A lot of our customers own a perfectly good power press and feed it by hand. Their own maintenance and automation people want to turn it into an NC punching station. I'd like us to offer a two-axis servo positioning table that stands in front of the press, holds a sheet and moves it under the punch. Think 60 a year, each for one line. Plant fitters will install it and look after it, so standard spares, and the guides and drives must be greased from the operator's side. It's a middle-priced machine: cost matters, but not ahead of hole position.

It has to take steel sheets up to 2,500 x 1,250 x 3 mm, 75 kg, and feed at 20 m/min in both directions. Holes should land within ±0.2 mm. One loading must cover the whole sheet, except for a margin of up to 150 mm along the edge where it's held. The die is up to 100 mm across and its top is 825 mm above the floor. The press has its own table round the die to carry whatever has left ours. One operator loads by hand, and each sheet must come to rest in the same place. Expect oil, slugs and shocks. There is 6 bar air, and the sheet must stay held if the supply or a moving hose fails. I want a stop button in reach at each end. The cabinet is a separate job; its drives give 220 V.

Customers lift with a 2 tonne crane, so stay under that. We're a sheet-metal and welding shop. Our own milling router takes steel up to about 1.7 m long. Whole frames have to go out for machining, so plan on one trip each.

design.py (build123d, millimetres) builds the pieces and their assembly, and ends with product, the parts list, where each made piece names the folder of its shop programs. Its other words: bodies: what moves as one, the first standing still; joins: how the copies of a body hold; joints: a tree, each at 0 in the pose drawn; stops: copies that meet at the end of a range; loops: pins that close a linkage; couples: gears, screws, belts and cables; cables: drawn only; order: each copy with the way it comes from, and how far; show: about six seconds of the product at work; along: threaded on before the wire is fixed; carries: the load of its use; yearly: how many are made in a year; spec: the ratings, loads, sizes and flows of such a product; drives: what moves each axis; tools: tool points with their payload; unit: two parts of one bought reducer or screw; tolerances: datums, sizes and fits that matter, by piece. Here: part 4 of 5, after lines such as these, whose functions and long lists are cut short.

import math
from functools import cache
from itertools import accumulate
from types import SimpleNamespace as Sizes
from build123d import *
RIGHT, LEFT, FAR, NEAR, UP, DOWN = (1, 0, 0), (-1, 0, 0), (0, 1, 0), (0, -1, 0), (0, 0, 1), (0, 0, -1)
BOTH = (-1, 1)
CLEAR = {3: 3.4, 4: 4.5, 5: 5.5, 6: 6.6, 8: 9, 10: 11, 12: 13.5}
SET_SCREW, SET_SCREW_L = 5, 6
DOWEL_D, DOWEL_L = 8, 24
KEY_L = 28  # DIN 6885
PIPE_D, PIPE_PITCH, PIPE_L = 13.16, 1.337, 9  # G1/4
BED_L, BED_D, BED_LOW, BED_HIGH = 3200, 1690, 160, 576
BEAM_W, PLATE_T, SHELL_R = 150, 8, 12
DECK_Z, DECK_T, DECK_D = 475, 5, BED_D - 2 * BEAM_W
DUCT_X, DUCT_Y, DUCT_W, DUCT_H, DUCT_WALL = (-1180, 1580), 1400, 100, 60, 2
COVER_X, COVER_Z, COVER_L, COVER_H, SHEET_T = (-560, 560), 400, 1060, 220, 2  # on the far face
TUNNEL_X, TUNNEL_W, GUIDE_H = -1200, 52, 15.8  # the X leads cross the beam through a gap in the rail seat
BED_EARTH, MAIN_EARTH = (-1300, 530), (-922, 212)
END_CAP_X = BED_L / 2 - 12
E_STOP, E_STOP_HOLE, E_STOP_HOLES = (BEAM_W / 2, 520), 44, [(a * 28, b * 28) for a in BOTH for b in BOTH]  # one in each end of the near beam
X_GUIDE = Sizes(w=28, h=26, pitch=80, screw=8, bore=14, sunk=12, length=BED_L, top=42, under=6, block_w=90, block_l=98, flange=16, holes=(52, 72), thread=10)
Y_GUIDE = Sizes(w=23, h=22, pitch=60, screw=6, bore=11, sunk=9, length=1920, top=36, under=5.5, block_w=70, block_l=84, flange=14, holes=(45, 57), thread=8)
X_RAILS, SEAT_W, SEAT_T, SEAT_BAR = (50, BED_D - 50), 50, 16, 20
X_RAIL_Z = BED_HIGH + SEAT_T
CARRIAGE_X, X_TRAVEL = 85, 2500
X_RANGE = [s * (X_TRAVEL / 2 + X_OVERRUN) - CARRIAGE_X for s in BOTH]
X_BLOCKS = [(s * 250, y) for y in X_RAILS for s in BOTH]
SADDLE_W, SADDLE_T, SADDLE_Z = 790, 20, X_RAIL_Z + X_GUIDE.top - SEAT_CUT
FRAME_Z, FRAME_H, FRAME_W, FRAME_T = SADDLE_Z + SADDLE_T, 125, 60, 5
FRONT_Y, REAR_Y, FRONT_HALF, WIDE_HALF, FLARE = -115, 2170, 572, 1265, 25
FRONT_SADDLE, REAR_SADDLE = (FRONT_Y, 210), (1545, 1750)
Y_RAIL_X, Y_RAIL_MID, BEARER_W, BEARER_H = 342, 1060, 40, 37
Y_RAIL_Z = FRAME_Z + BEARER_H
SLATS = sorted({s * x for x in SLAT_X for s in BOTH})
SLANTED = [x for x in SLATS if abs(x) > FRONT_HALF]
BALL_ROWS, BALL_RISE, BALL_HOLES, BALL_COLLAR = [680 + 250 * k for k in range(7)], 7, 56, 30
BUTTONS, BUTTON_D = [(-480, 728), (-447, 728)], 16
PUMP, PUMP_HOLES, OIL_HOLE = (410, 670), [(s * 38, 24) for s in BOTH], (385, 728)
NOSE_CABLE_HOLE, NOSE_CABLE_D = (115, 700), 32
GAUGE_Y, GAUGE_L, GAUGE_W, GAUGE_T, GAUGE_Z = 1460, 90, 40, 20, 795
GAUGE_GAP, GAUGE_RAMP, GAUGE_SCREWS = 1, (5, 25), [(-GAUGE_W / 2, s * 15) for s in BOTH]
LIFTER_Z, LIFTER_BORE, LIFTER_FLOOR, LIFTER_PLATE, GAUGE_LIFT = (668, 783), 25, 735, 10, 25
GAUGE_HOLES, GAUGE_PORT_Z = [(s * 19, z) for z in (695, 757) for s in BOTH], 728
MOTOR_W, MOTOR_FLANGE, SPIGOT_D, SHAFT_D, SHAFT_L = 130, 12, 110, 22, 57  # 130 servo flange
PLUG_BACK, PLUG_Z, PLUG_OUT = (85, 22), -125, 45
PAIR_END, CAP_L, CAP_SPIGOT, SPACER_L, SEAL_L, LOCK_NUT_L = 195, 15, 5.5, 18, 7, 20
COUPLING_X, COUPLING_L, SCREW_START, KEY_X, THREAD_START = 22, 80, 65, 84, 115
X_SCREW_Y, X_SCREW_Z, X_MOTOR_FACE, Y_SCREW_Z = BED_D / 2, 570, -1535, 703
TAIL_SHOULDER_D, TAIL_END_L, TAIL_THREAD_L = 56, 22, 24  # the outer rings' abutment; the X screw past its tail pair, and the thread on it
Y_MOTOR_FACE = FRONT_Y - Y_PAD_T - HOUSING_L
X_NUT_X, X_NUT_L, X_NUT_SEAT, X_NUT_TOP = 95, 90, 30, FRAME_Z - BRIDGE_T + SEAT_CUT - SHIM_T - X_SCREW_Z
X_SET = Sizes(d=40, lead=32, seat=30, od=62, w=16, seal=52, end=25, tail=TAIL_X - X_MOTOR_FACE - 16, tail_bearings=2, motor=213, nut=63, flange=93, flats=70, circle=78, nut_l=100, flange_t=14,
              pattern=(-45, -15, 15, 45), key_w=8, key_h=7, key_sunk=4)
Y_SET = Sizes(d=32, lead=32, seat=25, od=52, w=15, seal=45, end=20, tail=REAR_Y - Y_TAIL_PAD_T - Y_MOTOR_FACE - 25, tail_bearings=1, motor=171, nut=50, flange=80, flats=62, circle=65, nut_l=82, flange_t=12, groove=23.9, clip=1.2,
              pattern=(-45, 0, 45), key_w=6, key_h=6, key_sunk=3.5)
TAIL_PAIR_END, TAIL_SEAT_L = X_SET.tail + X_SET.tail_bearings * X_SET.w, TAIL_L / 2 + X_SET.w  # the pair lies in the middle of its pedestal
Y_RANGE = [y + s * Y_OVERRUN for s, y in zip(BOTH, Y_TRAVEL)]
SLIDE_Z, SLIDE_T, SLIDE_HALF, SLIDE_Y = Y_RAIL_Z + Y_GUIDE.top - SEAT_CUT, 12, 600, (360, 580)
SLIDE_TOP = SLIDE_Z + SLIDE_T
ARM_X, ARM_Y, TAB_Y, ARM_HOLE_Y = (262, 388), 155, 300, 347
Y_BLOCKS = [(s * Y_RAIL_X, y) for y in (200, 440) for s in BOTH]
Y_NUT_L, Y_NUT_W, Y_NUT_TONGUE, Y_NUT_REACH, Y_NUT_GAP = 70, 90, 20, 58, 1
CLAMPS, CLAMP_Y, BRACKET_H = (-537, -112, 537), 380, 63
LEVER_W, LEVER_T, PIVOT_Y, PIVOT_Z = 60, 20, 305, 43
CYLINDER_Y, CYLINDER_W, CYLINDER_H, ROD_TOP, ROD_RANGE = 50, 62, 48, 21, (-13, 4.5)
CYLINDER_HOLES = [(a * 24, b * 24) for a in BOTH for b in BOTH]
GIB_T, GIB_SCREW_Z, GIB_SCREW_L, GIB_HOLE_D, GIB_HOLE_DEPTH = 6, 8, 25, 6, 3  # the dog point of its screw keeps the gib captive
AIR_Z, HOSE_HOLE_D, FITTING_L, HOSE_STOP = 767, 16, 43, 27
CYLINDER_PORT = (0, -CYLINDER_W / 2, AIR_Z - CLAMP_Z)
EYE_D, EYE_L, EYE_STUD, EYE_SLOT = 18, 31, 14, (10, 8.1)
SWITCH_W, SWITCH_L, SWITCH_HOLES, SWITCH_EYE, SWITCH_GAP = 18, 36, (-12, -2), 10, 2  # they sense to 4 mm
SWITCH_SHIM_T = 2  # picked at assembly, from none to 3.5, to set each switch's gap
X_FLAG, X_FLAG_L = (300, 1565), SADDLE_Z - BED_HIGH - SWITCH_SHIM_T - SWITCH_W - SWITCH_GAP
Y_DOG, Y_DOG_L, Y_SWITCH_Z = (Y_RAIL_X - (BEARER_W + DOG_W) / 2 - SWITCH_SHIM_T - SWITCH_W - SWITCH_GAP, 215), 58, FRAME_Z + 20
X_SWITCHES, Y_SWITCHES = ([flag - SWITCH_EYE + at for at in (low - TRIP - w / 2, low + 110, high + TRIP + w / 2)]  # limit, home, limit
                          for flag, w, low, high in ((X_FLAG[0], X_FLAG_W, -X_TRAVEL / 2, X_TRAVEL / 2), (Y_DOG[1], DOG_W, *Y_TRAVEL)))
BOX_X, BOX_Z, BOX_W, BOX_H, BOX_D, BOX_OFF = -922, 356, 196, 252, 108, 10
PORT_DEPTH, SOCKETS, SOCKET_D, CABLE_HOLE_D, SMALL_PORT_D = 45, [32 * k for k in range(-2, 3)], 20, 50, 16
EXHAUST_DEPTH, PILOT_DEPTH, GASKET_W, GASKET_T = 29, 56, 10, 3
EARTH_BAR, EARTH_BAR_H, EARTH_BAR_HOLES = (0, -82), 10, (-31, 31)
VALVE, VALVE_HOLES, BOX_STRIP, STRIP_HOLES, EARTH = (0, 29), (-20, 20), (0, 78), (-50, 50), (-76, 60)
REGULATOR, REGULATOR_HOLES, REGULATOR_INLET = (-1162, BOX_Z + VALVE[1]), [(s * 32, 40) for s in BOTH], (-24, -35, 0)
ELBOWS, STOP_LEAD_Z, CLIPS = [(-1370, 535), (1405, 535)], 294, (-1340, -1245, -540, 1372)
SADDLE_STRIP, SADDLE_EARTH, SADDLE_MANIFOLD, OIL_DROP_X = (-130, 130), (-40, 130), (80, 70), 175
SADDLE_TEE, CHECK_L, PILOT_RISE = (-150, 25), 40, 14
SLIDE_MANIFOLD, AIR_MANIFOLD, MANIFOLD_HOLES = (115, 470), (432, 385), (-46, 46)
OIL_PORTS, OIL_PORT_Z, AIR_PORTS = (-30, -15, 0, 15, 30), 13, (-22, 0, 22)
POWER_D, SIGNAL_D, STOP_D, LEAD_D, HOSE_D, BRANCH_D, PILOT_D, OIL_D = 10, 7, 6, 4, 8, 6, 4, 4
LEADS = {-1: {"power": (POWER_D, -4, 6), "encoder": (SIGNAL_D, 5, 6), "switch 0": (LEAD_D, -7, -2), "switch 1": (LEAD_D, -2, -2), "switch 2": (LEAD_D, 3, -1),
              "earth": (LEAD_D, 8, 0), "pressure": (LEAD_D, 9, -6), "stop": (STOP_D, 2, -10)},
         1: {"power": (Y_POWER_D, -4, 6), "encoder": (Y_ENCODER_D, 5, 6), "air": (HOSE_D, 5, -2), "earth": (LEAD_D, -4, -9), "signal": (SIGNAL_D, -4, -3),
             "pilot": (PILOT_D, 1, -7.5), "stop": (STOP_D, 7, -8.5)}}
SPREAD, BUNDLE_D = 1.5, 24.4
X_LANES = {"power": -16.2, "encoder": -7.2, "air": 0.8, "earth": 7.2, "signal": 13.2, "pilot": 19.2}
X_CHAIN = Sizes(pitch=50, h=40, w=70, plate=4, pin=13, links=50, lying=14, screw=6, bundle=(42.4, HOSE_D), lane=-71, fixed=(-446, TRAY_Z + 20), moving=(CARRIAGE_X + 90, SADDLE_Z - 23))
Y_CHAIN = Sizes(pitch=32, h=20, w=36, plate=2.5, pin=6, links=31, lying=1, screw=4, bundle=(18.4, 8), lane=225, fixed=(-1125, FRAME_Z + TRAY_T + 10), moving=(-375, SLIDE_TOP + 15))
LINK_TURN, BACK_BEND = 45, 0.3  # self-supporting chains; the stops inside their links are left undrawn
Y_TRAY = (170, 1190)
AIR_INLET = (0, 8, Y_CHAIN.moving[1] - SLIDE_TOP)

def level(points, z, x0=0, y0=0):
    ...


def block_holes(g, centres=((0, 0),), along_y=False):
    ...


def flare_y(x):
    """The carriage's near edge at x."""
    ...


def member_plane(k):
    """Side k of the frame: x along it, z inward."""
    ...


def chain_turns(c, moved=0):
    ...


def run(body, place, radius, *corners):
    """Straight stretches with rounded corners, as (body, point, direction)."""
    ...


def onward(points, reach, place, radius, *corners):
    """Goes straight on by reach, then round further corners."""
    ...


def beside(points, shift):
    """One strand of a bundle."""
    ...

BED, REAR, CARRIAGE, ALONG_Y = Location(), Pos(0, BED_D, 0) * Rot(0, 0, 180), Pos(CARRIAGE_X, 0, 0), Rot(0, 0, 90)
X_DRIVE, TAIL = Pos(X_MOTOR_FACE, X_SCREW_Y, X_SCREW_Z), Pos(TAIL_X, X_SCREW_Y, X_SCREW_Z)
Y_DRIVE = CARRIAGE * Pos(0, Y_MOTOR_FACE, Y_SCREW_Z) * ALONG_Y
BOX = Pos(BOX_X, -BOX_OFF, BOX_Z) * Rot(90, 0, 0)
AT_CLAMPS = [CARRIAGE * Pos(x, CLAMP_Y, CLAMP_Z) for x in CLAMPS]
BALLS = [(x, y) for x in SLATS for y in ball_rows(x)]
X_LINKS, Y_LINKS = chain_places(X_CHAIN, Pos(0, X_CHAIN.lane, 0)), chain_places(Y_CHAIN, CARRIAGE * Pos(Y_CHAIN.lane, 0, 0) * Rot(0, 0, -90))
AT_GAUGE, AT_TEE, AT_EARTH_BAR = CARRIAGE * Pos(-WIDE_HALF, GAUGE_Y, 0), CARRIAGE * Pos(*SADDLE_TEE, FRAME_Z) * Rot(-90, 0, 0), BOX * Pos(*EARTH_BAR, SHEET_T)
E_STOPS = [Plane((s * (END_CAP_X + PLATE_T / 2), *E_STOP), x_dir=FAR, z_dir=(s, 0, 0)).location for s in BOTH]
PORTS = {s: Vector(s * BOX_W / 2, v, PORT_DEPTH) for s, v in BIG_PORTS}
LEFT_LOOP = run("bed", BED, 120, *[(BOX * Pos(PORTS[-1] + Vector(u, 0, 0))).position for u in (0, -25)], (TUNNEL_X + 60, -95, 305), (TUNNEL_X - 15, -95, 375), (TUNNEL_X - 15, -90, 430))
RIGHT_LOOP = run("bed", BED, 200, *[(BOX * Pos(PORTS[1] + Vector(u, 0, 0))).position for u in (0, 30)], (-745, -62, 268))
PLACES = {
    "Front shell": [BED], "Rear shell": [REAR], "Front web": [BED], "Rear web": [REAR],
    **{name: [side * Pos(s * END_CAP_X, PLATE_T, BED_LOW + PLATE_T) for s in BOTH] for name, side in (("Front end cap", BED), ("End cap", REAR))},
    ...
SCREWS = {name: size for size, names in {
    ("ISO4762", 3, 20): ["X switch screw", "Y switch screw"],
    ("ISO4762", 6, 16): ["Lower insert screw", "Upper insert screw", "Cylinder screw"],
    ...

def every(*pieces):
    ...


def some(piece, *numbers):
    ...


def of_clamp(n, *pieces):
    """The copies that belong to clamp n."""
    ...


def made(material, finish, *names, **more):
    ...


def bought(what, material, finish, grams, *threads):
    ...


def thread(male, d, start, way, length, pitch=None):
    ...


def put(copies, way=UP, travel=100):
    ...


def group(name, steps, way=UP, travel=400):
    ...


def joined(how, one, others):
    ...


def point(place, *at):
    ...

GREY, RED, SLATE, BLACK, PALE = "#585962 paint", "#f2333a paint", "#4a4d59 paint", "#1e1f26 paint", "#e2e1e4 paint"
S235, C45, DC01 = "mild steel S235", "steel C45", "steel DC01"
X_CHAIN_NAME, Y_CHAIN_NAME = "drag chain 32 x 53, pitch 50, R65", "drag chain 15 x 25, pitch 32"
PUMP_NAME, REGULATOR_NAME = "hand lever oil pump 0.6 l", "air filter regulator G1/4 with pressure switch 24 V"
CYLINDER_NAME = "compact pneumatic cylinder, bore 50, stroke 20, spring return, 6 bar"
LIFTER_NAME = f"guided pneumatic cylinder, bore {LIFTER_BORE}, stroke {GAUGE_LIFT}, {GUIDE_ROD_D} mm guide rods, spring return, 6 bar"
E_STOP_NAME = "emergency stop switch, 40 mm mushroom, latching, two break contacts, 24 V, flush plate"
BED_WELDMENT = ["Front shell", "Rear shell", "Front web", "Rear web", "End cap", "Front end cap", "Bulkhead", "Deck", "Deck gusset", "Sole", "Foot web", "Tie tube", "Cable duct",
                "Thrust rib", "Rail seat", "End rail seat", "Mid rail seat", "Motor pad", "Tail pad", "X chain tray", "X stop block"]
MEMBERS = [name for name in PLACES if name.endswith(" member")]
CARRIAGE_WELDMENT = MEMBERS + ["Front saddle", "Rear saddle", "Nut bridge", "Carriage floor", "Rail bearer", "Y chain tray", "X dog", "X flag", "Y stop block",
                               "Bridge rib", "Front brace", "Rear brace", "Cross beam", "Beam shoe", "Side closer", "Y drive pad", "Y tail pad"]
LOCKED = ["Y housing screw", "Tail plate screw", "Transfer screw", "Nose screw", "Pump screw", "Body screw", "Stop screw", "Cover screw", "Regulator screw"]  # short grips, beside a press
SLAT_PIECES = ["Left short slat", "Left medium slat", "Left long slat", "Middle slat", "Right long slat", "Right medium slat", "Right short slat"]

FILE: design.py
def drive_pieces(axis, s, g, size, motor, grams):
    """What is bought for one axis. grams: motor, ball screw, nut, rail, block."""
    series, ball_set, guide = f"20{s.seat // 5}", f"ball screw {s.d} x {s.lead} with flanged nut, ends machined", f"profile rail guide HGW{size}CC, size {size}"
    thrust = f"angular contact ball bearing 7{series} B-2RS, {s.seat} x {s.od} x {s.w}, matched back to back"
    tail = thrust if s is X_SET else f"deep groove ball bearing 6{series}-2Z, {s.seat} x {s.od} x {s.w}"
    return {f"{axis} {name}": piece for name, piece in {
        "motor": bought(motor, "aluminium", BLACK, grams[0] - 600, *[thread(True, 24, (back - s.motor, 0, -75), DOWN, 14, 1.5) for back in PLUG_BACK]),
        "motor rotor": bought(motor, "steel", "steel", 600),  # its shaft; the rotor's core counts with the motor
        "motor plug": bought("keyed right-angle servo plug M24", "aluminium", BLACK, 90, thread(False, 24, (0, 0, -77), DOWN, 12, 1.5)),
        "coupling": bought(f"disc coupling 65 x 80 with keyed clamp hubs, {SHAFT_D} / {s.end}", "aluminium", "aluminium", 620),
        "ball screw": bought(ball_set, "steel", "steel", grams[1], thread(True, s.seat, (0, 0, THREAD_START), UP, 36, 1.5)),
        "shaft key": bought(f"parallel key DIN 6885 A {s.key_w} x {s.key_h} x {KEY_L}", "steel", "steel", s.key_w * s.key_h // 5),
        "ball nut": bought(ball_set, "steel", "steel", grams[2]),
        "lock nut": bought(f"precision lock nut M{s.seat} x 1.5 with copper locking pad", "steel", "blackened steel", 110, thread(False, s.seat, (0, 0, 0), UP, LOCK_NUT_L, 1.5)),
        "thrust bearing inner": bought(thrust, "steel", "steel", 55), "thrust bearing outer": bought(thrust, "steel", "steel", 115),
        "tail bearing inner": bought(tail, "steel", "steel", 55), "tail bearing outer": bought(tail, "steel", "steel", 115),
        "seal": bought(f"shaft seal {s.d} x {s.seal} x {SEAL_L}", "rubber NBR", "black rubber", 10),
        "rail": bought(guide, "steel", "steel", grams[3]),
        "guide block": bought(guide, "steel", "steel", grams[4], *[thread(False, g.thread, p, DOWN, g.flange) for p in level(block_holes(g), g.top)])}.items()}


PIECES = {
    **made(S235, GREY, *BED_WELDMENT),
    **made(S235, RED, *CARRIAGE_WELDMENT, "Slide plate", "Y dog", "Nose cover"),
    **made(S235, "zinc steel", "Slat spacer", "Box spacer"), **made("galvanised steel DX51D", "zinc steel", "Square shim", "Slanted shim", "Nut shim", "Y nut shim"),
    **made(DC01, SLATE, *SLAT_PIECES, "Slat end"), **made(DC01, GREY, "Access cover"), **made(DC01, PALE, "Junction box", "Box lid"),
    **made("cast iron", BLACK, "X drive housing", "Y drive housing"),
    **made(C45, "blackened steel", "X bearing cap", "Y bearing cap", "X bearing spacer", "Y bearing spacer", "X tail pedestal", "Y tail plate", "X nut housing", "Y nut housing",
           "Dovetail bar", "Jaw insert", "Rod eye"),
    **made("alloy steel 42CrMo4", "blackened steel", "Side gauge"), **made(C45, SLATE, "Clamp body", "Clamp lever"),
    **made("aluminium 6061-T6", RED, "Clamp bracket"), **made("brass C360", "brass", "Gib"), **made("galvanised steel DX51D", "zinc steel", "Switch shim"), **made(S235, GREY, "Tail gusset"),
    **drive_pieces("X", X_SET, X_GUIDE, 30, "AC servo motor 130 flange, 220 V 1.5 kW, 10 N m, 1500 rpm, high inertia (0.003 kg m2), with encoder", (11200, 27000, 1700, 14300, 1090)),
    **drive_pieces("Y", Y_SET, Y_GUIDE, 25, "AC servo motor 130 flange, 220 V 1 kW, 5 N m, 2000 rpm, with encoder", (7200, 13400, 850, 5800, 590)),
    "Y circlip": bought(f"circlip DIN 471 {Y_SET.seat} x {Y_SET.clip}", "spring steel", "blackened steel", 3),
    **{name: {"bought": f"{standard} M{d}x{length}" + " with thread lock" * (name in LOCKED)} for name, (standard, d, length) in SCREWS.items()},
    **{name: {"bought": f"ISO2338 {DOWEL_D}x{DOWEL_L}"} for name in ("Bed dowel", "Bridge dowel", "Tail plate dowel", "Slide dowel")},
    "Pivot pin": {"bought": "ISO2338 10x90"}, "Lever pin": {"bought": "ISO2338 8x60"},
    **{name: {"bought": f"ISO4026 M{SET_SCREW}x{SET_SCREW_L} with thread lock"} for name in ("Pivot set screw", "Lever set screw")},
    **{name: {"bought": f"CLINCH M{d}"} for name, d in (("Box clinch nut", 4), ("Lid clinch nut", 4), ("X tray nut", X_CHAIN.screw), ("Y tray nut", Y_CHAIN.screw))},
    "Weld nut": bought("weld nut DIN 929 M8", S235, RED, 6, thread(False, 8, (0, 0, -0.9), UP, 7.4)),
    "Cylinder fitting": bought("long push-in fitting M10 x 1 for 6 mm tube, hexagon socket", "brass", "chrome", 35, thread(True, 10, (0, 0, 0), DOWN, 5, 1)),
    "Lever bush": bought("wrapped bronze bush 10 x 12 x 20", "bronze", "bronze", 6),
    "Clamp cylinder": bought(CYLINDER_NAME, "aluminium", "aluminium", 330, *[thread(False, 6, p, DOWN, 12) for p in level(CYLINDER_HOLES, 0)],
                             thread(False, 10, CYLINDER_PORT, FAR, 5.5, 1)),
    "Piston rod": bought(CYLINDER_NAME, "steel", "chrome", 140, thread(False, 10, (0, 0, ROD_TOP), DOWN, 17)),
    "Ball transfer": bought("ball transfer unit, 25 mm ball, flange tapped M5 at 56", "steel", "zinc steel", 150, *[thread(False, 5, (s * BALL_HOLES / 2, 0, 0), DOWN, 5) for s in BOTH]),
    "Buffer": bought("polyurethane buffer 30 x 25 with M8 stud", "TPU", "black rubber", 30, thread(True, 8, (0, 0, 0), DOWN, 14)),
    "X buffer": bought("polyurethane buffer 50 x 40 with M10 stud", "TPU", "black rubber", 120, thread(True, 10, (0, 0, 0), DOWN, 14)),
    "Gib screw": bought(f"dog point set screw DIN 915 M8 x {GIB_SCREW_L} with thread lock", "steel", "blackened steel", 7, thread(True, 8, (0, 0, 4), UP, GIB_SCREW_L - 4)),
    "Grease nipple": bought("bulkhead grease nipple M10 x 1 for 4 mm tube", "steel", "zinc steel", 14, thread(True, 10, (0, 0, 0), DOWN, PLATE_T, 1)),
    "Grease fitting": bought("straight compression fitting M6 for 4 mm grease tube", "steel", "zinc steel", 10, thread(True, 6, (0, 0, 0), DOWN, 5.5)),
    "Gauge cylinder": bought(LIFTER_NAME, "aluminium", "#6b2a20 paint", 750, thread(False, 5, (0, 0, GAUGE_PORT_Z), LEFT, 6)),
    "Gauge piston": bought(LIFTER_NAME, "steel", "steel", 500, *[thread(False, 6, p, DOWN, LIFTER_PLATE) for p in level(GAUGE_SCREWS, GAUGE_Z)]),
    "Gauge throttle": bought("one-way throttle fitting M5 for 4 mm tube, meter-out", "brass", "chrome", 25, thread(True, 5, (0, 0, 0), DOWN, 4)),
    "Emergency stop": bought(E_STOP_NAME, "PA6", "#f2d21c plastic", 85), "Emergency stop button": bought(E_STOP_NAME, "PA6", "#d01818 plastic", 15),
    **{f"{axis} switch": bought("inductive proximity switch SN04, 24 V, limit and home", "ABS", "#d8d4c8 plastic", 40) for axis in "XY"},
    "Push button": bought("push button 16 mm, 24 V", "brass", "chrome", 18, thread(True, BUTTON_D, (0, 0, 0), DOWN, 16, 1)),
    "Button nut": bought("panel nut M16 x 1", "brass", "chrome", 3, thread(False, BUTTON_D, (0, 0, 0), UP, 4, 1)),
    **{f"{kind} socket": bought(f"keyed round panel socket M20, {pins}", "zinc", "chrome", 30, thread(True, SOCKET_D, (0, 0, 0), DOWN, 14, 1))
       for kind, pins in (("Power", "4 pins, 500 V 25 A, screw terminals"), ("Encoder", "9 pins, 5 A, push-in contacts"), ("Signal", "19 pins, 5 A"))},
    "Socket nut": bought("panel nut M20 x 1", "brass", "chrome", 4, thread(False, SOCKET_D, (0, 0, 0), UP, 4, 1)),
    "Terminal strip": bought("terminal block strip, 14 double-deck ways on DIN rail", "PA6", "grey plastic", 130),
    "Earth lug": bought("earth ring terminal M4", "copper", "copper", 1),
    "Earth bar": bought("earth terminal bar, 5 ways", "brass", "brass", 40),
    "Lid gasket": bought("self-adhesive closed-cell foam strip 10 x 3, oil resistant", "foam", "black rubber", 4),
    "Toothed washer": bought("toothed lock washer DIN 6798 A 4.3", "spring steel", "zinc steel", 0.14),
    **{name: bought("nylon cable tie 5 wide", "PA6", "white plastic", 0.8) for name in ("X cable tie", "Y cable tie", "Bundle tie")},
    "Cable guide": bought("self-adhesive flat cable duct 48 x 16", "PVC", "black plastic", 7),
    "Clamp valve": bought("5/2 solenoid valve, latching, common exhaust, G1/4, 24 V 3 W", "aluminium", "aluminium", 220),
    "Check valve": bought("pilot-operated check valve M10 x 1, push-in 8 and 4, with hand release", "aluminium", "aluminium", 45, thread(True, 10, (0, 0, 0), NEAR, 7, 1)),
    "Inlet valve": bought("3/2 hand slide valve G1/4 with coupling plug DN 7.2", "brass", "chrome", 110, thread(True, PIPE_D, (0, 0, 0), DOWN, PIPE_L, PIPE_PITCH)),
    "Oil manifold": bought("metering oil manifold, 5 outlets", "brass", "brass", 190),
    "Air manifold": bought("push-in air manifold, 3 outlets", "aluminium", "aluminium", 110, thread(False, 10, AIR_INLET, NEAR, 9, 1)),
    "Air regulator": bought(REGULATOR_NAME, "aluminium", "aluminium", 330, thread(False, PIPE_D, REGULATOR_INLET, RIGHT, PIPE_L + 2, PIPE_PITCH)),
    "Regulator knob": bought(REGULATOR_NAME, "ABS", "black plastic", 15),
    "Pressure switch": bought(REGULATOR_NAME, "ABS", "#1f6fd8 plastic", 30),
    "Stop connector": bought("keyed M12 panel socket, thread M16 x 1.5, with right-angle plug, 4 pins", "brass", "chrome", 40, thread(True, 16, (0, 0, 0), FAR, PLATE_T)),
    "Air tee": bought("push-in tee 4 with mounting lug", "PA6", "black plastic", 4),
    "Tube clip": bought("nylon P-clip 6", "PA6", "white plastic", 1),
    "Oil pump": bought(PUMP_NAME, "aluminium", PALE, 600), "Pump lever": bought(PUMP_NAME, "aluminium", PALE, 100), "Pump pin": bought(PUMP_NAME, "steel", "blackened steel", 9),
    "Pump tank": bought(PUMP_NAME, "copolyester", "clear", 170), "Filler cap": bought(PUMP_NAME, "HDPE", "#f2e98a plastic", 8),
    **{f"{name} grommet": bought(f"rubber grommet {d} x {t}", "rubber NBR", "black rubber", d / 10) for name, d, t in (
        ("Small", SMALL_PORT_D, SHEET_T), ("Frame", NOSE_CABLE_D, FRAME_T), ("Oil", CLEAR[10], FRAME_T))},
    **{name: bought(f"multiple cable entry grommet {CABLE_HOLE_D}, IP65, with strain relief", "rubber NBR", "black rubber", 14) for name in ("Box grommet", "Chain lead grommet")},
    "Corner pad": bought("webbing band 50 wide", "fabric", "#e8e0cc plastic", 35), "Corner strap": bought("webbing strap 60 wide", "fabric", "black plastic", 40),
    **{f"X chain {name}": bought(X_CHAIN_NAME, "PA6-GF30", "#1c1c22 plastic", 45) for name in ("foot", "link", "head")},
    **{f"Y chain {name}": bought(Y_CHAIN_NAME, "PA6-GF30", "#1c1c22 plastic", 9) for name in ("foot", "link", "head")},
    "Chain pin": bought(X_CHAIN_NAME, "PA6", "#e6e04a plastic", 1),
}
PIECES["Levelling screw"]["finish"] = "blackened steel"
PIECES["X ball screw"]["threads"].append(thread(True, X_SET.seat, (0, 0, TAIL_PAIR_END + TAIL_END_L), DOWN, TAIL_THREAD_L, 1.5))
PIECES["Rod eye"]["threads"] = [thread(True, 10, (0, 0, -3), DOWN, EYE_STUD - 3)]

CLAMP_NUMBERS = range(1, len(CLAMPS) + 1)
CHAINS = (("X", X_CHAIN, X_LINKS, "bed", "carriage", NEAR), ("Y", Y_CHAIN, Y_LINKS, "carriage", "slide", LEFT))


def link_copies(axis, k):
    return [f"{axis} chain link-{k + 1}"] + (some("Chain pin", 2 * k + 1, 2 * k + 2) if axis == "X" else [])


def turning(axis):
    return every(*[f"{axis} {name}" for name in ("ball screw", "motor rotor", "coupling", "shaft key", "lock nut", "bearing spacer", "thrust bearing inner", "tail bearing inner")])


BODIES = {
    "bed": [],
    "carriage": every(*CARRIAGE_WELDMENT, *SLAT_PIECES, "Slat end", "X guide block", "Saddle screw", "X ball nut", "X flange screw", "X nut housing", "Bridge screw", "Bridge dowel",
                      "Y rail", "Y rail screw", "Y drive housing", "Y housing screw", "Y motor", "Y motor plug", "Y motor screw", "Y thrust bearing outer", "Y seal", "Y bearing cap",
                      "Y cap screw", "Y tail bearing outer", "Y tail plate", "Tail plate screw", "Tail plate dowel", "Y switch", "Y switch screw", "Slat spacer", "Slat screw",
                      "Ball transfer", "Transfer screw", "Nose cover", "Nose screw", "Gauge cylinder", "Gauge throttle", "Gauge screw", "Corner pad", "Corner strap", "Push button", "Button nut",
                      "Oil pump", "Pump lever", "Pump tank", "Filler cap", "Pump screw", "Frame grommet", "Oil grommet", "Saddle fitting screw", "X chain head", "Y chain foot",
                      "Weld nut", "Square shim", "Slanted shim", "Nut shim", "Y tray nut", "Pump pin", "Air tee", "Buffer")
    + some("X anchor screw", 3, 4) + some("Y anchor screw", 1, 2) + some("Switch shim", 4, 5, 6) + every("Chain pin")[-2:]
    + ["Terminal strip-2", "Earth lug-2", "Toothed washer-2", "Earth screw-2", "X cable tie-2", "Y cable tie-1", "Oil manifold-1", "Y chain link-1"],
    "slide": every("Slide plate", "Y guide block", "Slide screw", "Y dog", "Y nut housing", "Y ball nut", "Y flange screw", "Tongue screw", "Dovetail bar", "Dovetail screw", "Slide dowel",
                   "Clamp bracket", "Gib", "Gib screw", "Clamp body", "Body screw", "Pivot pin", "Lower insert screw", "Clamp cylinder", "Cylinder screw",
                   "Pivot set screw", "Cylinder fitting", "Air manifold", "Check valve", "Y nut shim", "Slide fitting screw", "Y chain head")
    + every("Jaw insert")[::2] + ["Oil manifold-2", "Y cable tie-2"] + some("Y anchor screw", 3, 4),
    "X spindle": turning("X"), "Y spindle": turning("Y") + every("Y circlip"), "gauge": every("Gauge piston", "Side gauge", "Gauge top screw"),
    **{f"piston {n}": of_clamp(n, "Piston rod", "Rod eye") for n in CLAMP_NUMBERS},
    **{f"lever {n}": of_clamp(n, "Clamp lever", "Lever bush", "Lever pin", "Lever set screw", "Upper insert screw") + some("Jaw insert", 2 * n) for n in CLAMP_NUMBERS},
    **{f"{axis} link {k + 1}": link_copies(axis, k) for axis, c, *_ in CHAINS for k in range(c.lying, c.links)},
}

JOINTS = [
    {"name": "X", "type": "slide", "on": "bed", "moves": "carriage", "at": [CARRIAGE_X, X_RAILS[0], X_RAIL_Z + X_GUIDE.h], "axis": RIGHT, "range": X_RANGE},
    {"name": "Y", "type": "slide", "on": "carriage", "moves": "slide", "at": point(CARRIAGE, Y_RAIL_X, ARM_HOLE_Y, Y_RAIL_Z + Y_GUIDE.h), "axis": FAR, "range": Y_RANGE},
    {"name": "X spindle", "type": "hinge", "on": "bed", "moves": "X spindle", "at": point(X_DRIVE, PAIR_END, 0, 0), "axis": RIGHT},
    {"name": "Y spindle", "type": "hinge", "on": "carriage", "moves": "Y spindle", "at": point(Y_DRIVE, PAIR_END, 0, 0), "axis": FAR},
    {"name": "gauge", "type": "slide", "on": "carriage", "moves": "gauge", "at": point(AT_GAUGE, -GAUGE_W / 2, 0, LIFTER_Z[1]), "axis": UP, "range": [0, GAUGE_LIFT]},
    *[{"name": f"clamp {n}", "type": "slide", "on": "slide", "moves": f"piston {n}", "at": point(at, 0, CYLINDER_Y, 0), "axis": UP, "range": ROD_RANGE} for n, at in enumerate(AT_CLAMPS, 1)],
    *[{"name": f"jaw {n}", "type": "hinge", "on": "slide", "moves": f"lever {n}", "at": point(at, 0, PIVOT_Y, PIVOT_Z), "axis": RIGHT, "range": [-1.02, 2.93]} for n, at in enumerate(AT_CLAMPS, 1)],
    *[{"name": f"{axis} link {k + 1}", "type": "hinge", "on": f"{axis} link {k}" if k > c.lying else base, "moves": f"{axis} link {k + 1}", "at": point(links[k + 1], 0, 0, 0),
       "axis": way, "range": [round(-turn - BACK_BEND * (k > c.lying), 2), round(LINK_TURN - turn + 1, 1)], "limp": True}
      for axis, c, links, base, _, way in CHAINS for k, turn in enumerate(chain_turns(c)) if k >= c.lying],
]

FRONT_SEATS, REAR_SEATS = every("End rail seat", "Mid rail seat") + ["Rail seat-1"], some("Rail seat", 2, 3)
NUT_MEMBERS = [name for x in SLATS for name in ("Front" if x not in SLANTED else "Left flare" if x < 0 else "Right flare", "Rear")] + ["Left side"] * len(GAUGE_HOLES)

# Welds are MIG fillets, stitched on sheet; butt joints are bevelled. Bed and carriage are stress relieved at 600 C and then machined whole on a planer mill
JOINS = [
    *joined("weld", "Front shell-1", ["Front web-1", "Tie tube-1", "X chain tray-1"] + every("Front end cap") + FRONT_SEATS + some("Foot web", 1, 2, 3, 4)),
    *joined("weld", "Rear shell-1", ["Rear web-1", "Tie tube-2"] + every("End cap") + REAR_SEATS + some("Foot web", 5, 6, 7, 8)),
    *[[web, f"Sole-{k // 2 + 1}", "weld"] for k, web in enumerate(every("Foot web"))],
    *joined("weld", "Front web-1", every("Bulkhead", "Deck", "X stop block")),
    *joined("weld", "Thrust rib-1", ["Deck-1"] + some("Bulkhead", 1, 2)),
    *joined("weld", "Thrust rib-2", ["Deck-1"] + some("Bulkhead", 6, 7)), *joined("weld", "Tail gusset-1", ["Deck-1", "Bulkhead-7"]),
    *joined("weld", "Rear web-1", every("Bulkhead", "Deck", "Deck gusset")),
    *joined("weld", "Deck-1", every("Bulkhead", "Deck gusset", "Cable duct", "Motor pad", "Tail pad")),
    *[[f"{a}-1", f"{b}-1", "weld"] for a, b in zip(MEMBERS, MEMBERS[1:] + MEMBERS[:1])],
    *[join for bearer in every("Rail bearer") for join in joined("weld", bearer, every("Front saddle", "Rear saddle", "Nut bridge", "Rear member"))],
    *joined("weld", "Front saddle-1", every("Front member", "X dog", "Y chain tray", "Front brace", "Y drive pad")),
    *joined("weld", "Rear saddle-1", every("X flag", "Carriage floor", "Rear brace", "Cross beam")),
    *joined("weld", "Nut bridge-1", every("Bridge rib", "Front brace", "Rear brace")), *joined("weld", "Cross beam-1", every("Beam shoe")),
    *[join for k, side in enumerate(("Left", "Right"), 1) for join in joined("weld", f"{side} side member-1", [f"Beam shoe-{k}", f"Side closer-{k}"])],
    ["Y drive pad-1", "Front member-1", "weld"], ["Y tail pad-1", "Rear member-1", "weld"],
    ["Carriage floor-1", "Rear member-1", "weld"], ["Y chain tray-1", "Nut bridge-1", "weld"],
    *joined("weld", "Rail bearer-1", every("Y stop block")),
    *[[nut, f"{name} member-1", "weld"] for nut, name in zip(every("Weld nut"), NUT_MEMBERS)],
    *joined("weld", "Slide plate-1", every("Y dog")),
    *[[end, every(*SLAT_PIECES)[SLATS.index(x)], "weld"] for end, x in zip(every("Slat end"), SLANTED)],
    # Bearings (k5 journals), dowels (m6), bushes and seals are tight by their own tolerances, and are drawn at their nominal size
    # Each coupling hub is drawn shut by a screw of its own, which is left out
    *[join for a in "XY" for join in (
        *joined("press", f"{a} ball screw-1", every(f"{a} thrust bearing inner", f"{a} tail bearing inner")),
        *joined("clamp", f"{a} coupling-1", every(f"{a} ball screw", f"{a} motor rotor")),
        [f"{a} seal-1", f"{a} drive housing-1", "press"], [f"{a} seal-2", f"{a} bearing cap-1", "press"])],
    ["Y circlip-1", "Y ball screw-1", "snap"],
    *joined("press", "Motor pad-1", some("Bed dowel", 1, 2)), *joined("press", "Tail pad-1", some("Bed dowel", 3, 4)),
    *joined("press", "X nut housing-1", every("Bridge dowel")), *joined("press", "Y tail plate-1", every("Tail plate dowel")), *joined("press", "Slide plate-1", every("Slide dowel")),
    *[join for n in CLAMP_NUMBERS for join in joined("press", f"Clamp lever-{n}", of_clamp(n, "Lever bush", "Lever pin")) + [[f"Pivot pin-{n}", f"Clamp body-{n}", "press"]]],
    *joined("snap", "Junction box-1", every("Box grommet", "Chain lead grommet", "Small grommet")), ["Lid gasket-1", "Box lid-1", "glue"],
    *joined("press", "Junction box-1", every("Box clinch nut", "Lid clinch nut")), ["Cable guide-1", "Front shell-1", "glue"],
    *[join for a in "XY" for join in joined("press", f"{a} chain tray-1", every(f"{a} tray nut"))],
    *[[f"{a} cable tie-{k}", f"{a} chain {end}-1", "tie"] for a in "XY" for k, end in ((1, "foot"), (2, "head"))],
    *joined("snap", "Front member-1", every("Frame grommet", "Oil grommet")),
    *joined("tie", "Left side member-1", some("Corner pad", 1, 2, 3) + ["Corner strap-1"]),
    *joined("tie", "Right side member-1", some("Corner pad", 4, 5, 6) + ["Corner strap-2"]),
]


def beam_steps(side, n, inward, caps, seats):
    """One box beam, welded aside."""
    return [put([f"{side} shell-1"]), put(every(caps), inward, 200), put([f"{side} web-1"], inward), put(some("Tie tube", n), DOWN),
            *[put([seat]) for seat in seats]]


def member_steps(k):
    """A side of the carriage takes its weld nuts and its plate before it goes into the frame."""
    name, inward = MEMBERS[k], [round(100 * v) for v in member_plane(k).z_dir]
    nuts = [nut for nut, side in zip(every("Weld nut"), NUT_MEMBERS) if f"{side} member" == name]
    plate = {"Left side member": ["Side closer-1"], "Right side member": ["Side closer-2"], "Rear member": ["Y tail pad-1"]}.get(name)
    steps = [put(every(name)), {"put": nuts, "path": [[0, 0, -10]] * (name != "Left side member") + [inward]}, {"put": plate, "path": [inward]}]
    return group(name.lower(), [step for step in steps if step["put"]], FAR if name == "Rear member" else UP, 200)


def spindle_steps(a, out, back):
    """A ball screw in its fixed support. out points from the motor along the screw."""
    return [put(every(f"{a} drive housing")), put([f"{a} seal-1"], out),
            *[put([f"{a} thrust bearing inner-{k}", f"{a} thrust bearing outer-{k}"], out) for k in (1, 2)],
            put(every(f"{a} bearing cap"), out), put([f"{a} seal-2"], out), put(every(f"{a} cap screw"), out),
            put([f"{a} bearing spacer-2"], out), put([f"{a} bearing spacer-1"], back, 200),
            put(every(f"{a} ball screw", f"{a} ball nut"), out, 250), put([f"{a} lock nut-1"], back, 200), put(every(f"{a} shaft key"))]


def clamp_steps(n):
    lever = [put(of_clamp(n, "Clamp lever")), put(some("Lever bush", 2 * n - 1), LEFT), put(some("Lever bush", 2 * n), RIGHT), put(some("Jaw insert", 2 * n), DOWN),
             put(of_clamp(n, "Upper insert screw"))]
    body = [put(of_clamp(n, "Clamp body")), put(of_clamp(n, "Clamp cylinder", "Piston rod"), DOWN), put(of_clamp(n, "Cylinder screw")), put(of_clamp(n, "Rod eye")),
            put(some("Jaw insert", 2 * n - 1)), put(of_clamp(n, "Lower insert screw"), DOWN)]
    side = LEFT if CLAMPS[n - 1] < 0 else RIGHT
    return [put(of_clamp(n, "Clamp bracket"), side, 700), put(of_clamp(n, "Gib"), side, 700), put(of_clamp(n, "Gib screw"), FAR),
            *group(f"clamp body {n}", body), put(of_clamp(n, "Body screw")), *group(f"clamp lever {n}", lever), put(of_clamp(n, "Pivot pin", "Lever pin"), side, 120),
            put(of_clamp(n, "Pivot set screw", "Lever set screw")), put(of_clamp(n, "Cylinder fitting"), NEAR)]


def slat_steps(name, x):
    balls = [k + 1 for k, ball in enumerate(BALLS) if ball[0] == x]
    end = [put(some("Slat end", SLANTED.index(x) + 1), NEAR, 250)] if x in SLANTED else []
    turned_in = [{**put(some("Ball transfer", k), DOWN), "turn": {"at": point(PLACES["Ball transfer"][k - 1], 0, 0, 0), "axis": UP, "angle": 90}} for k in balls]
    return group(f"slat at {x}", [put([name]), *end, *turned_in, put(some("Transfer screw", *[2 * k - j for k in balls for j in (1, 0)]))], UP, 100)


def chain_steps(axis, c):
    last = [f"{axis} chain head-1"] + (every("Chain pin")[-2:] if axis == "X" else [])
    return [put([f"{axis} chain foot-1"], UP, 40), put(some(f"{axis} anchor screw", 1, 2), UP, 40),
            *[{"put": copies, "in_place": "opened"} for copies in [link_copies(axis, k) for k in range(c.links)] + [last]],
            put(some(f"{axis} anchor screw", 3, 4), DOWN if axis == "X" else UP, 50)]


# Painting follows each weldment, and cables and hoses are laid before lid, nose and slats go on; these have no steps
ORDER = [
    put(every("Sole")), put(every("Foot web")),
    *group("front beam", beam_steps("Front", 1, FAR, "Front end cap", FRONT_SEATS) + [put(every("X stop block"), FAR)]),
    *group("rear beam", beam_steps("Rear", 2, NEAR, "End cap", REAR_SEATS)),
    put(every("Bulkhead"), UP, 500), put(every("Thrust rib", "Tail gusset"), UP, 500),

    {"put": every("Deck"), "from": RIGHT, "travel": BED_L + 50}, put(every("Cable duct", "Motor pad", "Tail pad", "Deck gusset"), UP, 200),
    put(every("X chain tray"), NEAR, 150), put(every("X tray nut"), DOWN, 20), put(every("Levelling screw", "Cable guide")),
    put(every("X rail")), put(every("X rail screw")), put(some("X guide block", 1, 3), LEFT, 1600), put(some("X guide block", 2, 4), RIGHT, 1600),
    # The tail pair is pressed on to 0.15 short of the screw's shoulder; once both supports are dowelled, its lock nut closes that gap and stretches the screw
    *group("X drive", spindle_steps("X", RIGHT, LEFT) + [
        put(every("X nut housing"), RIGHT, 1600), put(every("X flange screw"), LEFT, 60), put(every("X tail pedestal"), RIGHT),
        *[put([f"X tail bearing inner-{k}", f"X tail bearing outer-{k}"], RIGHT) for k in (1, 2)]]),
    put(every("Bed dowel"), UP, 200), put(every("X housing screw", "Pedestal screw"), UP, 200), put(["X lock nut-2"], RIGHT),
    put(every("X coupling"), LEFT, 200), put(every("X motor", "X motor rotor"), LEFT, 150), put(every("X motor screw"), LEFT, 250), put(every("X motor plug"), DOWN, 40),
    put(["X buffer-1"], RIGHT, 40), put(["X buffer-2"], LEFT, 40), put(every("Grease nipple", "Grease fitting"), NEAR),
    put(some("Switch shim", 1, 2, 3)), put(every("X switch")), put(every("X switch screw", "Nut shim")),
    *group("carriage frame", [put(every("Front saddle", "Rear saddle", "Nut bridge")), put(every("Front brace", "Rear brace")), put(every("Rail bearer")),
                              put(every("X dog", "X flag", "Bridge rib"), DOWN),
                              put(every("Y chain tray", "Y stop block")), *[step for k in range(len(MEMBERS)) for step in member_steps(k)],
                              put(every("Y drive pad"), NEAR), put(every("Carriage floor", "Beam shoe"), DOWN), put(every("Cross beam"), DOWN), put(every("Y tray nut"), DOWN, 20)]),
    put(every("Saddle screw")), put(every("Bridge dowel")), put(every("Bridge screw")),
    put(every("Y rail")), put(every("Y rail screw")),
    {"put": some("Y guide block", 1, 2), "path": [[0, 1865, 0], [0, 0, 150]]}, {"put": some("Y guide block", 3, 4), "path": [[0, 1625, 0], [0, 0, 150]]},
    put(["Buffer-1"], FAR, 40), put(["Buffer-2"], NEAR, 40),
    put(some("Switch shim", 4, 5, 6), LEFT, 30), put(every("Y switch"), LEFT, 30), put(every("Y switch screw"), LEFT, 30),
    put(["Terminal strip-2", "Oil manifold-1", "Air tee-1", "Earth lug-2"]), put(["Toothed washer-2"]), put(every("Saddle fitting screw") + ["Earth screw-2"]),
    put(every("Y tail plate"), NEAR), put(every("Tail plate dowel"), FAR), put(every("Tail plate screw"), FAR),
    *group("slide", [put(every("Slide plate")), put(every("Y dog"), DOWN), put(["Dovetail bar-1", "Y nut shim-1"]), put(["Dovetail bar-2", "Y nut housing-1"]), put(every("Slide dowel")),
                     put(every("Dovetail screw", "Tongue screw")), *[step for n in (2, 1, 3) for step in clamp_steps(n)],
                     *group("air manifold", [put(every("Air manifold")), put(every("Check valve"), FAR)]), put(["Oil manifold-2"]), put(every("Slide fitting screw"))]),
    put(every("Slide screw")),
    *group("Y drive", spindle_steps("Y", FAR, NEAR), NEAR, 2400),
    put(every("Y housing screw"), FAR, 110), put(every("Y flange screw"), NEAR, 60), put(every("Y tail bearing inner", "Y tail bearing outer"), FAR), put(every("Y circlip"), FAR),
    put(every("Y coupling"), NEAR, 200), put(every("Y motor", "Y motor rotor"), NEAR, 150), put(every("Y motor screw"), NEAR, 250), put(every("Y motor plug"), DOWN, 40),
    put(every("Access cover"), FAR, 20), put(every("Cover screw"), FAR, 150),
    *chain_steps("X", X_CHAIN), *chain_steps("Y", Y_CHAIN),
    put(every("Box spacer") + ["Earth lug-4"], NEAR), put(["Toothed washer-4"], NEAR), put(["Earth screw-4"], NEAR),
    *[put(copies, way) for k, way in enumerate((LEFT, RIGHT)) for copies in (every("Emergency stop", "Emergency stop button")[k::2], every("Stop screw")[4 * k:4 * k + 4])],
    *group("junction box", [put(every("Junction box")), put(every("Box clinch nut"), FAR), put(some("Lid clinch nut", 1, 2), RIGHT, 20), put(some("Lid clinch nut", 3, 4), LEFT, 20),
                            put(every("Power socket", "Encoder socket", "Signal socket"), DOWN), put(every("Socket nut"), UP, 30),
                            put(["Box grommet-1", "Small grommet-1"], LEFT), put(["Chain lead grommet-1", "Small grommet-2"], RIGHT),
                            put(["Terminal strip-1", "Clamp valve-1", "Earth bar-1", "Earth lug-1"], NEAR, 150), put(["Toothed washer-1"], NEAR, 150),
                            put(every("Box fitting screw") + ["Earth screw-1"], NEAR, 150)], NEAR),
    put(every("Box screw"), NEAR, 200), *group("lid", [put(every("Box lid")), put(every("Lid gasket"), FAR)], NEAR, 100),
    put(some("Lid screw", 1, 2), LEFT, 15), put(some("Lid screw", 3, 4), RIGHT, 15),
    put(every("Air regulator", "Regulator knob", "Pressure switch"), NEAR), put(every("Inlet valve"), LEFT),
    put(every("Stop connector", "Tube clip", "Frame grommet", "Oil grommet", "Push button"), NEAR),
    put(every("Regulator screw", "Clip screw"), NEAR), put(every("Button nut") + ["Earth lug-3"], FAR, 60), put(["Toothed washer-3"], FAR), put(["Earth screw-3"], FAR),
    put(every("Oil pump", "Pump tank"), NEAR), put(every("Pump screw"), NEAR, 120), put(every("Pump lever", "Pump pin"), NEAR), put(every("Filler cap")),
    # The side gauge is pushed outward against its two screws before they are tightened
    put(every("Gauge cylinder", "Gauge piston"), LEFT), put(every("Gauge screw"), LEFT), put(every("Gauge throttle"), RIGHT), put(every("Side gauge")), put(every("Gauge top screw")),
    put(every("Nose cover"), NEAR, 450), put(every("Nose screw"), NEAR),
    put(every("Square shim", "Slanted shim")), put(every("Slat spacer")),
    *[step for name, x in zip(every(*SLAT_PIECES), SLATS) for step in slat_steps(name, x)], put(every("Slat screw")),
    {"put": every("Corner pad", "Corner strap"), "in_place": "wound"},
    {"put": every("X cable tie", "Y cable tie", "Bundle tie"), "in_place": "tied"},
]


ORANGE, BLUE, WINE, AMBER, EARTH_GREEN = "#f0693c plastic", "#3a3f8f plastic", "#c8324a plastic", "#e3cf9a plastic", "#8fbf2a plastic"
STRIP_HALF, STRIP_TOP, WIRE_Z = 20, 32, FRAME_Z + 20


def in_chain(k, lane):
    axis, c, links, base, mover, _ = CHAINS[k]
    stations = [(base, links[0], -c.pitch), (base, links[c.lying], c.pitch / 2), *[(f"{axis} link {j}", links[j], c.pitch / 2) for j in range(c.lying + 1, c.links + 1)],
                (mover, links[-1], c.pitch / 2)]
    return [(body, (link * Pos(u, lane, 0)).position, Plane(link).x_dir) for body, link, u in stations]


def cable(d, finish, points):
    return {"d": d, "finish": finish, "through": [[body, [round(v, 2) for v in at], [round(v, 4) for v in way]] for body, at, way in points]}


def socket_pins(k):
    return SOCKETS[k], 14 - BOX_H / 2, PORT_DEPTH


def box_terminal(u):
    """Leaves the strip downward, behind the valve's ports."""
    return (u, BOX_STRIP[1] - STRIP_HALF, 16), (u, 5, 16)


def box_terminal_top(u, depth):
    """Leaves the strip toward the lid, and passes in front of the valve's ports."""
    return (u, BOX_STRIP[1], SHEET_T + STRIP_TOP), (u, BOX_STRIP[1], depth), (u, 10, depth)


def earth_way(k, depth):
    return [(EARTH_BAR[0] + 10 * k, EARTH_BAR[1], z) for z in (SHEET_T + EARTH_BAR_H, depth)]


def saddle_terminal(u, y):
    return (SADDLE_STRIP[0] + u, y, WIRE_Z), (SADDLE_STRIP[0] + u, SADDLE_STRIP[1] - STRIP_HALF, WIRE_Z)


def out_of_box(side, name, start, turn=None):
    """From start, level with its hole in the grommet from u = turn on, and out."""
    d, up, out = LEADS[side][name]
    hole = PORTS[side] + Vector(5 * side, SPREAD * up, SPREAD * out)
    return run("bed", BOX, 3.2 * d, *start, (turn or start[-1][0], hole.Y, hole.Z), hole)


def bundled(side, name, start, turn):
    _, up, out = LEADS[side][name]
    return out_of_box(side, name, start, turn) + beside(LEFT_LOOP if side < 0 else RIGHT_LOOP, Vector(0, -out, up))[2:]


def to_deck(name, start, lane, turn=None):
    """Out of the box's left side, round the regulator, and across the front beam under the rail."""
    x, z = TUNNEL_X + lane, BED_HIGH + GUIDE_H / 2
    return onward(bundled(-1, name, start, turn), 20, BED, 31, (x, -12, z - 66), (x, -12, z), (x, BEAM_W + 10, z))


def bed_earth():
    (x, z), y = BED_EARTH, BEAM_W + 2.5
    return onward(to_deck("earth", earth_way(-1, 26), -20, -40), 15, BED, 13, (x + 40, y + 22, BED_HIGH), (x + 40, y, z), (x + 6, y, z))


def stop_leads(side):
    """Along the near face to the plug in the beam's wall, and inside the beam to the emergency stop."""
    (x, z), (y, high) = ELBOWS[side > 0], E_STOP
    outside = onward(out_of_box(side, "stop", box_terminal_top(33 * side, 70)), 20, BED, 22, (BOX_X + 200 * side, -5, STOP_LEAD_Z), (x, -5, STOP_LEAD_Z), (x, -16, z - 22))
    return outside, run("bed", BED, 30, (x, PLATE_T, z), (x, y, z), (side * (END_CAP_X - 90), y, high), point(E_STOPS[side > 0], 0, 0, -45))


def x_motor_lead(name, k):
    x, z = X_MOTOR_FACE + PLUG_BACK[k] - X_SET.motor, X_SCREW_Z + PLUG_Z
    return onward(to_deck(name, [socket_pins(k)], 9 * k - 12), 90, BED, 150, (-1270, 330 - 12 * k, 625), (-1490 - 30 * k, 400 - 12 * k, 620), (x, 520, z), (x, X_SCREW_Y - PLUG_OUT, z))


def x_switch_lead(k):
    """Its spare length lies coiled on the deck; the far one runs through the duct."""
    x, z, (end, y), top = TUNNEL_X + 8 * k - 33, DECK_Z + 5, (X_SWITCHES[k] - SWITCH_L / 2, X_FLAG[1]), BED_HIGH + SWITCH_SHIM_T + SWITCH_W / 2
    coil = [(x - u * (260 - 35 * k - 50 * turn), 1090 + 12 * k + v * (230 - 40 * turn), z + 5 * turn + (0.6 * v + 0.4 * u) * (30 + 22 * k + 60 * turn))
            for turn in range(2) for u, v in ((0, 1), (1, 1), (1, 0), (0, 0))]
    lane = y - 60 - 8 * k
    along = [(x, lane, z), (end - 30, lane, z)] if end < 0 else [(x, DUCT_Y, z), (DUCT_X[1] + 16, DUCT_Y, z), (DUCT_X[1] + 16, lane, top)]
    coiled = onward(to_deck(f"switch {k}", box_terminal(-27 - 6 * k), 5 * k + 4), 80, BED, 120, (x, 400, z), *coil, (x, 1300, z + 5))
    return onward(coiled, 30, BED, 14, *along, (end - 30, lane, top), (end - 30, y, top), (end, y, top))


def to_saddle(name, start, turn=None):
    """Out of the box's right side, through the X chain, and over the saddle's left edge."""
    lane, x = X_LANES[name], -SADDLE_W / 2 - 20
    y, sag = lane - 24, onward(bundled(1, name, start, turn), 40, BED, 200, *[(X_CHAIN.fixed[0] - u, X_CHAIN.lane + lane, X_CHAIN.fixed[1]) for u in (150, 100)])
    chained = sag + in_chain(0, lane)
    return onward(chained, chained[-1][1].X - CARRIAGE_X - x - 160, CARRIAGE, 50, (x + 115, X_CHAIN.lane + lane, 582), (x + 55, y - 30, 582), (x, y, 620),
                  (x, y, Y_RAIL_Z + 16), (x + 85, y, Y_RAIL_Z + 16))


def under_screw(points, *corners):
    y = points[-1][1].Y
    return onward(points, 30, CARRIAGE, 36, (-220, y, FRAME_Z + 6), *[(c[0], y, c[2]) if c[1] is None else c for c in corners])


def y_motor_lead(name, k):
    x, z, y, low = NOSE_CABLE_HOLE[0] + 11 * k - 5, NOSE_CABLE_HOLE[1], Y_MOTOR_FACE + PLUG_BACK[k] - Y_SET.motor, Y_SCREW_Z + PLUG_Z
    return under_screw(to_saddle(name, [socket_pins(4 - k)]), (35, None, FRAME_Z + 6), (x, None, z),
                       (x, -200, z), (x - 32, -340, z), (x - 32, y, z), (x - 32, y, low), (PLUG_OUT, y, low))


def y_switch_lead(k):
    x, y, low = Y_RAIL_X - (BEARER_W + SWITCH_W) / 2 - SWITCH_SHIM_T, Y_SWITCHES[k] - SWITCH_L / 2, FRAME_Z + 4
    lane, row = x + 4 * k - 1, 42 - 6 * k
    return run("carriage", CARRIAGE, 14, (x, y, Y_SWITCH_Z), (x, y - 15, Y_SWITCH_Z), (lane, y - 40, low), (lane, 90, low), (lane, row, WIRE_Z), *saddle_terminal(39 - 6 * k, row))


def button_lead(k):
    (x, z), row = BUTTONS[k], 80 - 8 * k
    return run("carriage", CARRIAGE, 20, (x, FRONT_Y + 32, z), (x, row, z), (-290, row, z), (-240, row, WIRE_Z), *saddle_terminal(6 * k - 39, row))


def to_slide(points, lane):
    """Along the Y tray, round its far end and through the Y chain."""
    x, z = Y_CHAIN.lane + lane, Y_CHAIN.fixed[1]
    turn = Y_TRAY[1] + 45 + lane
    return onward(points, turn - points[-1][1].Y, CARRIAGE, 30, (x, turn, z), (x, Y_TRAY[1], z)) + in_chain(1, lane)


def to_check_valve(points, lane, rise):
    x, y, z = AIR_MANIFOLD[0], AIR_MANIFOLD[1] + AIR_INLET[1] + CHECK_L, Y_CHAIN.moving[1] + rise
    chained, row = to_slide(points, lane), 483 - lane
    return onward(chained, row - chained[-1][1].Y, CARRIAGE, 26, (x, row, z), (x, y, z))


def air_main():
    on_saddle = under_screw(to_saddle("air", [(VALVE[0] + u, VALVE[1], PORT_DEPTH) for u in (30, 62)]), (165, None, FRAME_Z + 6), (165, Y_TRAY[0], FRAME_Z + 6))
    return to_check_valve(on_saddle, 0, 0)


def pilot_lines():
    """From the valve to the tee; from there to the check valve, and inside the left flare member to the gauge."""
    (x, y), z, over, inside = SADDLE_TEE, FRAME_Z + 5, Y_RAIL_Z + 16, FRAME_Z + FRAME_T + PILOT_D / 2
    supply = under_screw(to_saddle("pilot", [(VALVE[0] + u, VALVE[1], PILOT_DEPTH) for u in (30, 48)]), (x - 40, y, z), (x - 16, y, z))
    along = [(FRAME_W / 2 - u, flare_y(u), inside) for u in (FRONT_HALF + 90, WIDE_HALF - 60)]
    gauge = run("carriage", CARRIAGE, 16, (x, y + 16, z), (x, 68, z), (-240, 68, z), (-300, 68, over), (-400, 68, over), *along,
                *[(u - WIDE_HALF, GAUGE_Y, GAUGE_PORT_Z) for u in (FRAME_W + 25, HOSE_STOP)])
    return supply, gauge, to_check_valve(run("carriage", CARRIAGE, 16, (x + 16, y, z), (150, y, z), (150, Y_TRAY[0], z)), 7, PILOT_RISE)


def clamp_hose(x, port, row):
    start = AIR_MANIFOLD[0] + AIR_PORTS[port]
    return run("slide", CARRIAGE, 22, *level([(start, AIR_MANIFOLD[1] - 16), (start, row), (x, row), (x, CLAMP_Y + CYLINDER_Y - CYLINDER_W / 2 - HOSE_STOP)], AIR_Z))


def saddle_oil_lines():
    """From the pump to the manifold, and on to the four X blocks, the X nut and the slide."""
    (x, y), z, low, (hole_x, hole_z) = SADDLE_MANIFOLD, FRAME_Z + OIL_PORT_Z, SADDLE_Z - 8, OIL_HOLE
    nut_x, ports = X_NUT_X - (X_NUT_L + X_SET.flange_t) / 2, [x + u for u in OIL_PORTS]

    def to_block(port, k, *corners):
        (block_x, rail), side = X_BLOCKS[k], math.copysign(1, X_BLOCKS[k][0])
        drop = side * OIL_DROP_X
        return [*level([(ports[port], y + 16), *corners, (drop, corners[-1][1]), (drop, rail)], z), (drop, rail, low), (block_x - side * X_GUIDE.block_l / 2, rail, low)]

    lines = [[(hole_x, FRONT_Y - 20, PUMP[1] + 18), (hole_x, FRONT_Y - 20, hole_z), (hole_x, 18, hole_z), (270, 18, hole_z), (200, 18, z + 6), (x, 18, z), (x, y - 8, z)],
             to_block(0, 0, (ports[0], 175)), to_block(1, 2, (ports[1], 190)), to_block(2, 3, (ports[2], REAR_SADDLE[0])), to_block(4, 1, (ports[4], 120)),
             [(ports[3], y + 16, z), (ports[3], 720, z), (ports[3], 720, low), (nut_x, 720, X_SCREW_Z), (nut_x, X_SCREW_Y - X_SET.flange / 2, X_SCREW_Z)]]
    through = run("carriage", CARRIAGE, 14, (x + 39, y, z), (x + 55, y, z), (190, y, z + 10), (190, y + 60, FRAME_Z + 4), (190, Y_TRAY[0], FRAME_Z + 4))
    chained = to_slide(through, -7)
    main = onward(chained, SLIDE_MANIFOLD[1] - chained[-1][1].Y, CARRIAGE, 20, (SLIDE_MANIFOLD[0] + 39, SLIDE_MANIFOLD[1], Y_CHAIN.moving[1]))
    return [run("carriage", CARRIAGE, 13, *line) for line in lines] + [main]


def slide_oil_lines():
    """To the four Y blocks and the Y nut."""
    (x, y), z, low, nut_y = SLIDE_MANIFOLD, SLIDE_TOP + OIL_PORT_Z, SLIDE_Z - 6, SLIDE_Y[0] - Y_NUT_L - Y_SET.flange_t / 2
    lines = [[(x, y - 16, z), (x, nut_y, z), (x, nut_y, Y_SCREW_Z), (Y_SET.flange / 2, nut_y, Y_SCREW_Z)]]
    for port, (block_x, block_y) in zip((1, 3, 0, 4), Y_BLOCKS):
        side, start, high = math.copysign(1, block_y - ARM_HOLE_Y), x + OIL_PORTS[port], AIR_Z - 6 * (block_x < 0)
        row = ARM_HOLE_Y + 4 * side
        lines.append([(start, y - 16, z), (start, y - 50, z), (start, row, high), (block_x, row, high), (block_x, row, low), (block_x, block_y - side * Y_GUIDE.block_l / 2, low)])
    return [run("slide", CARRIAGE, 14, *line) for line in lines]
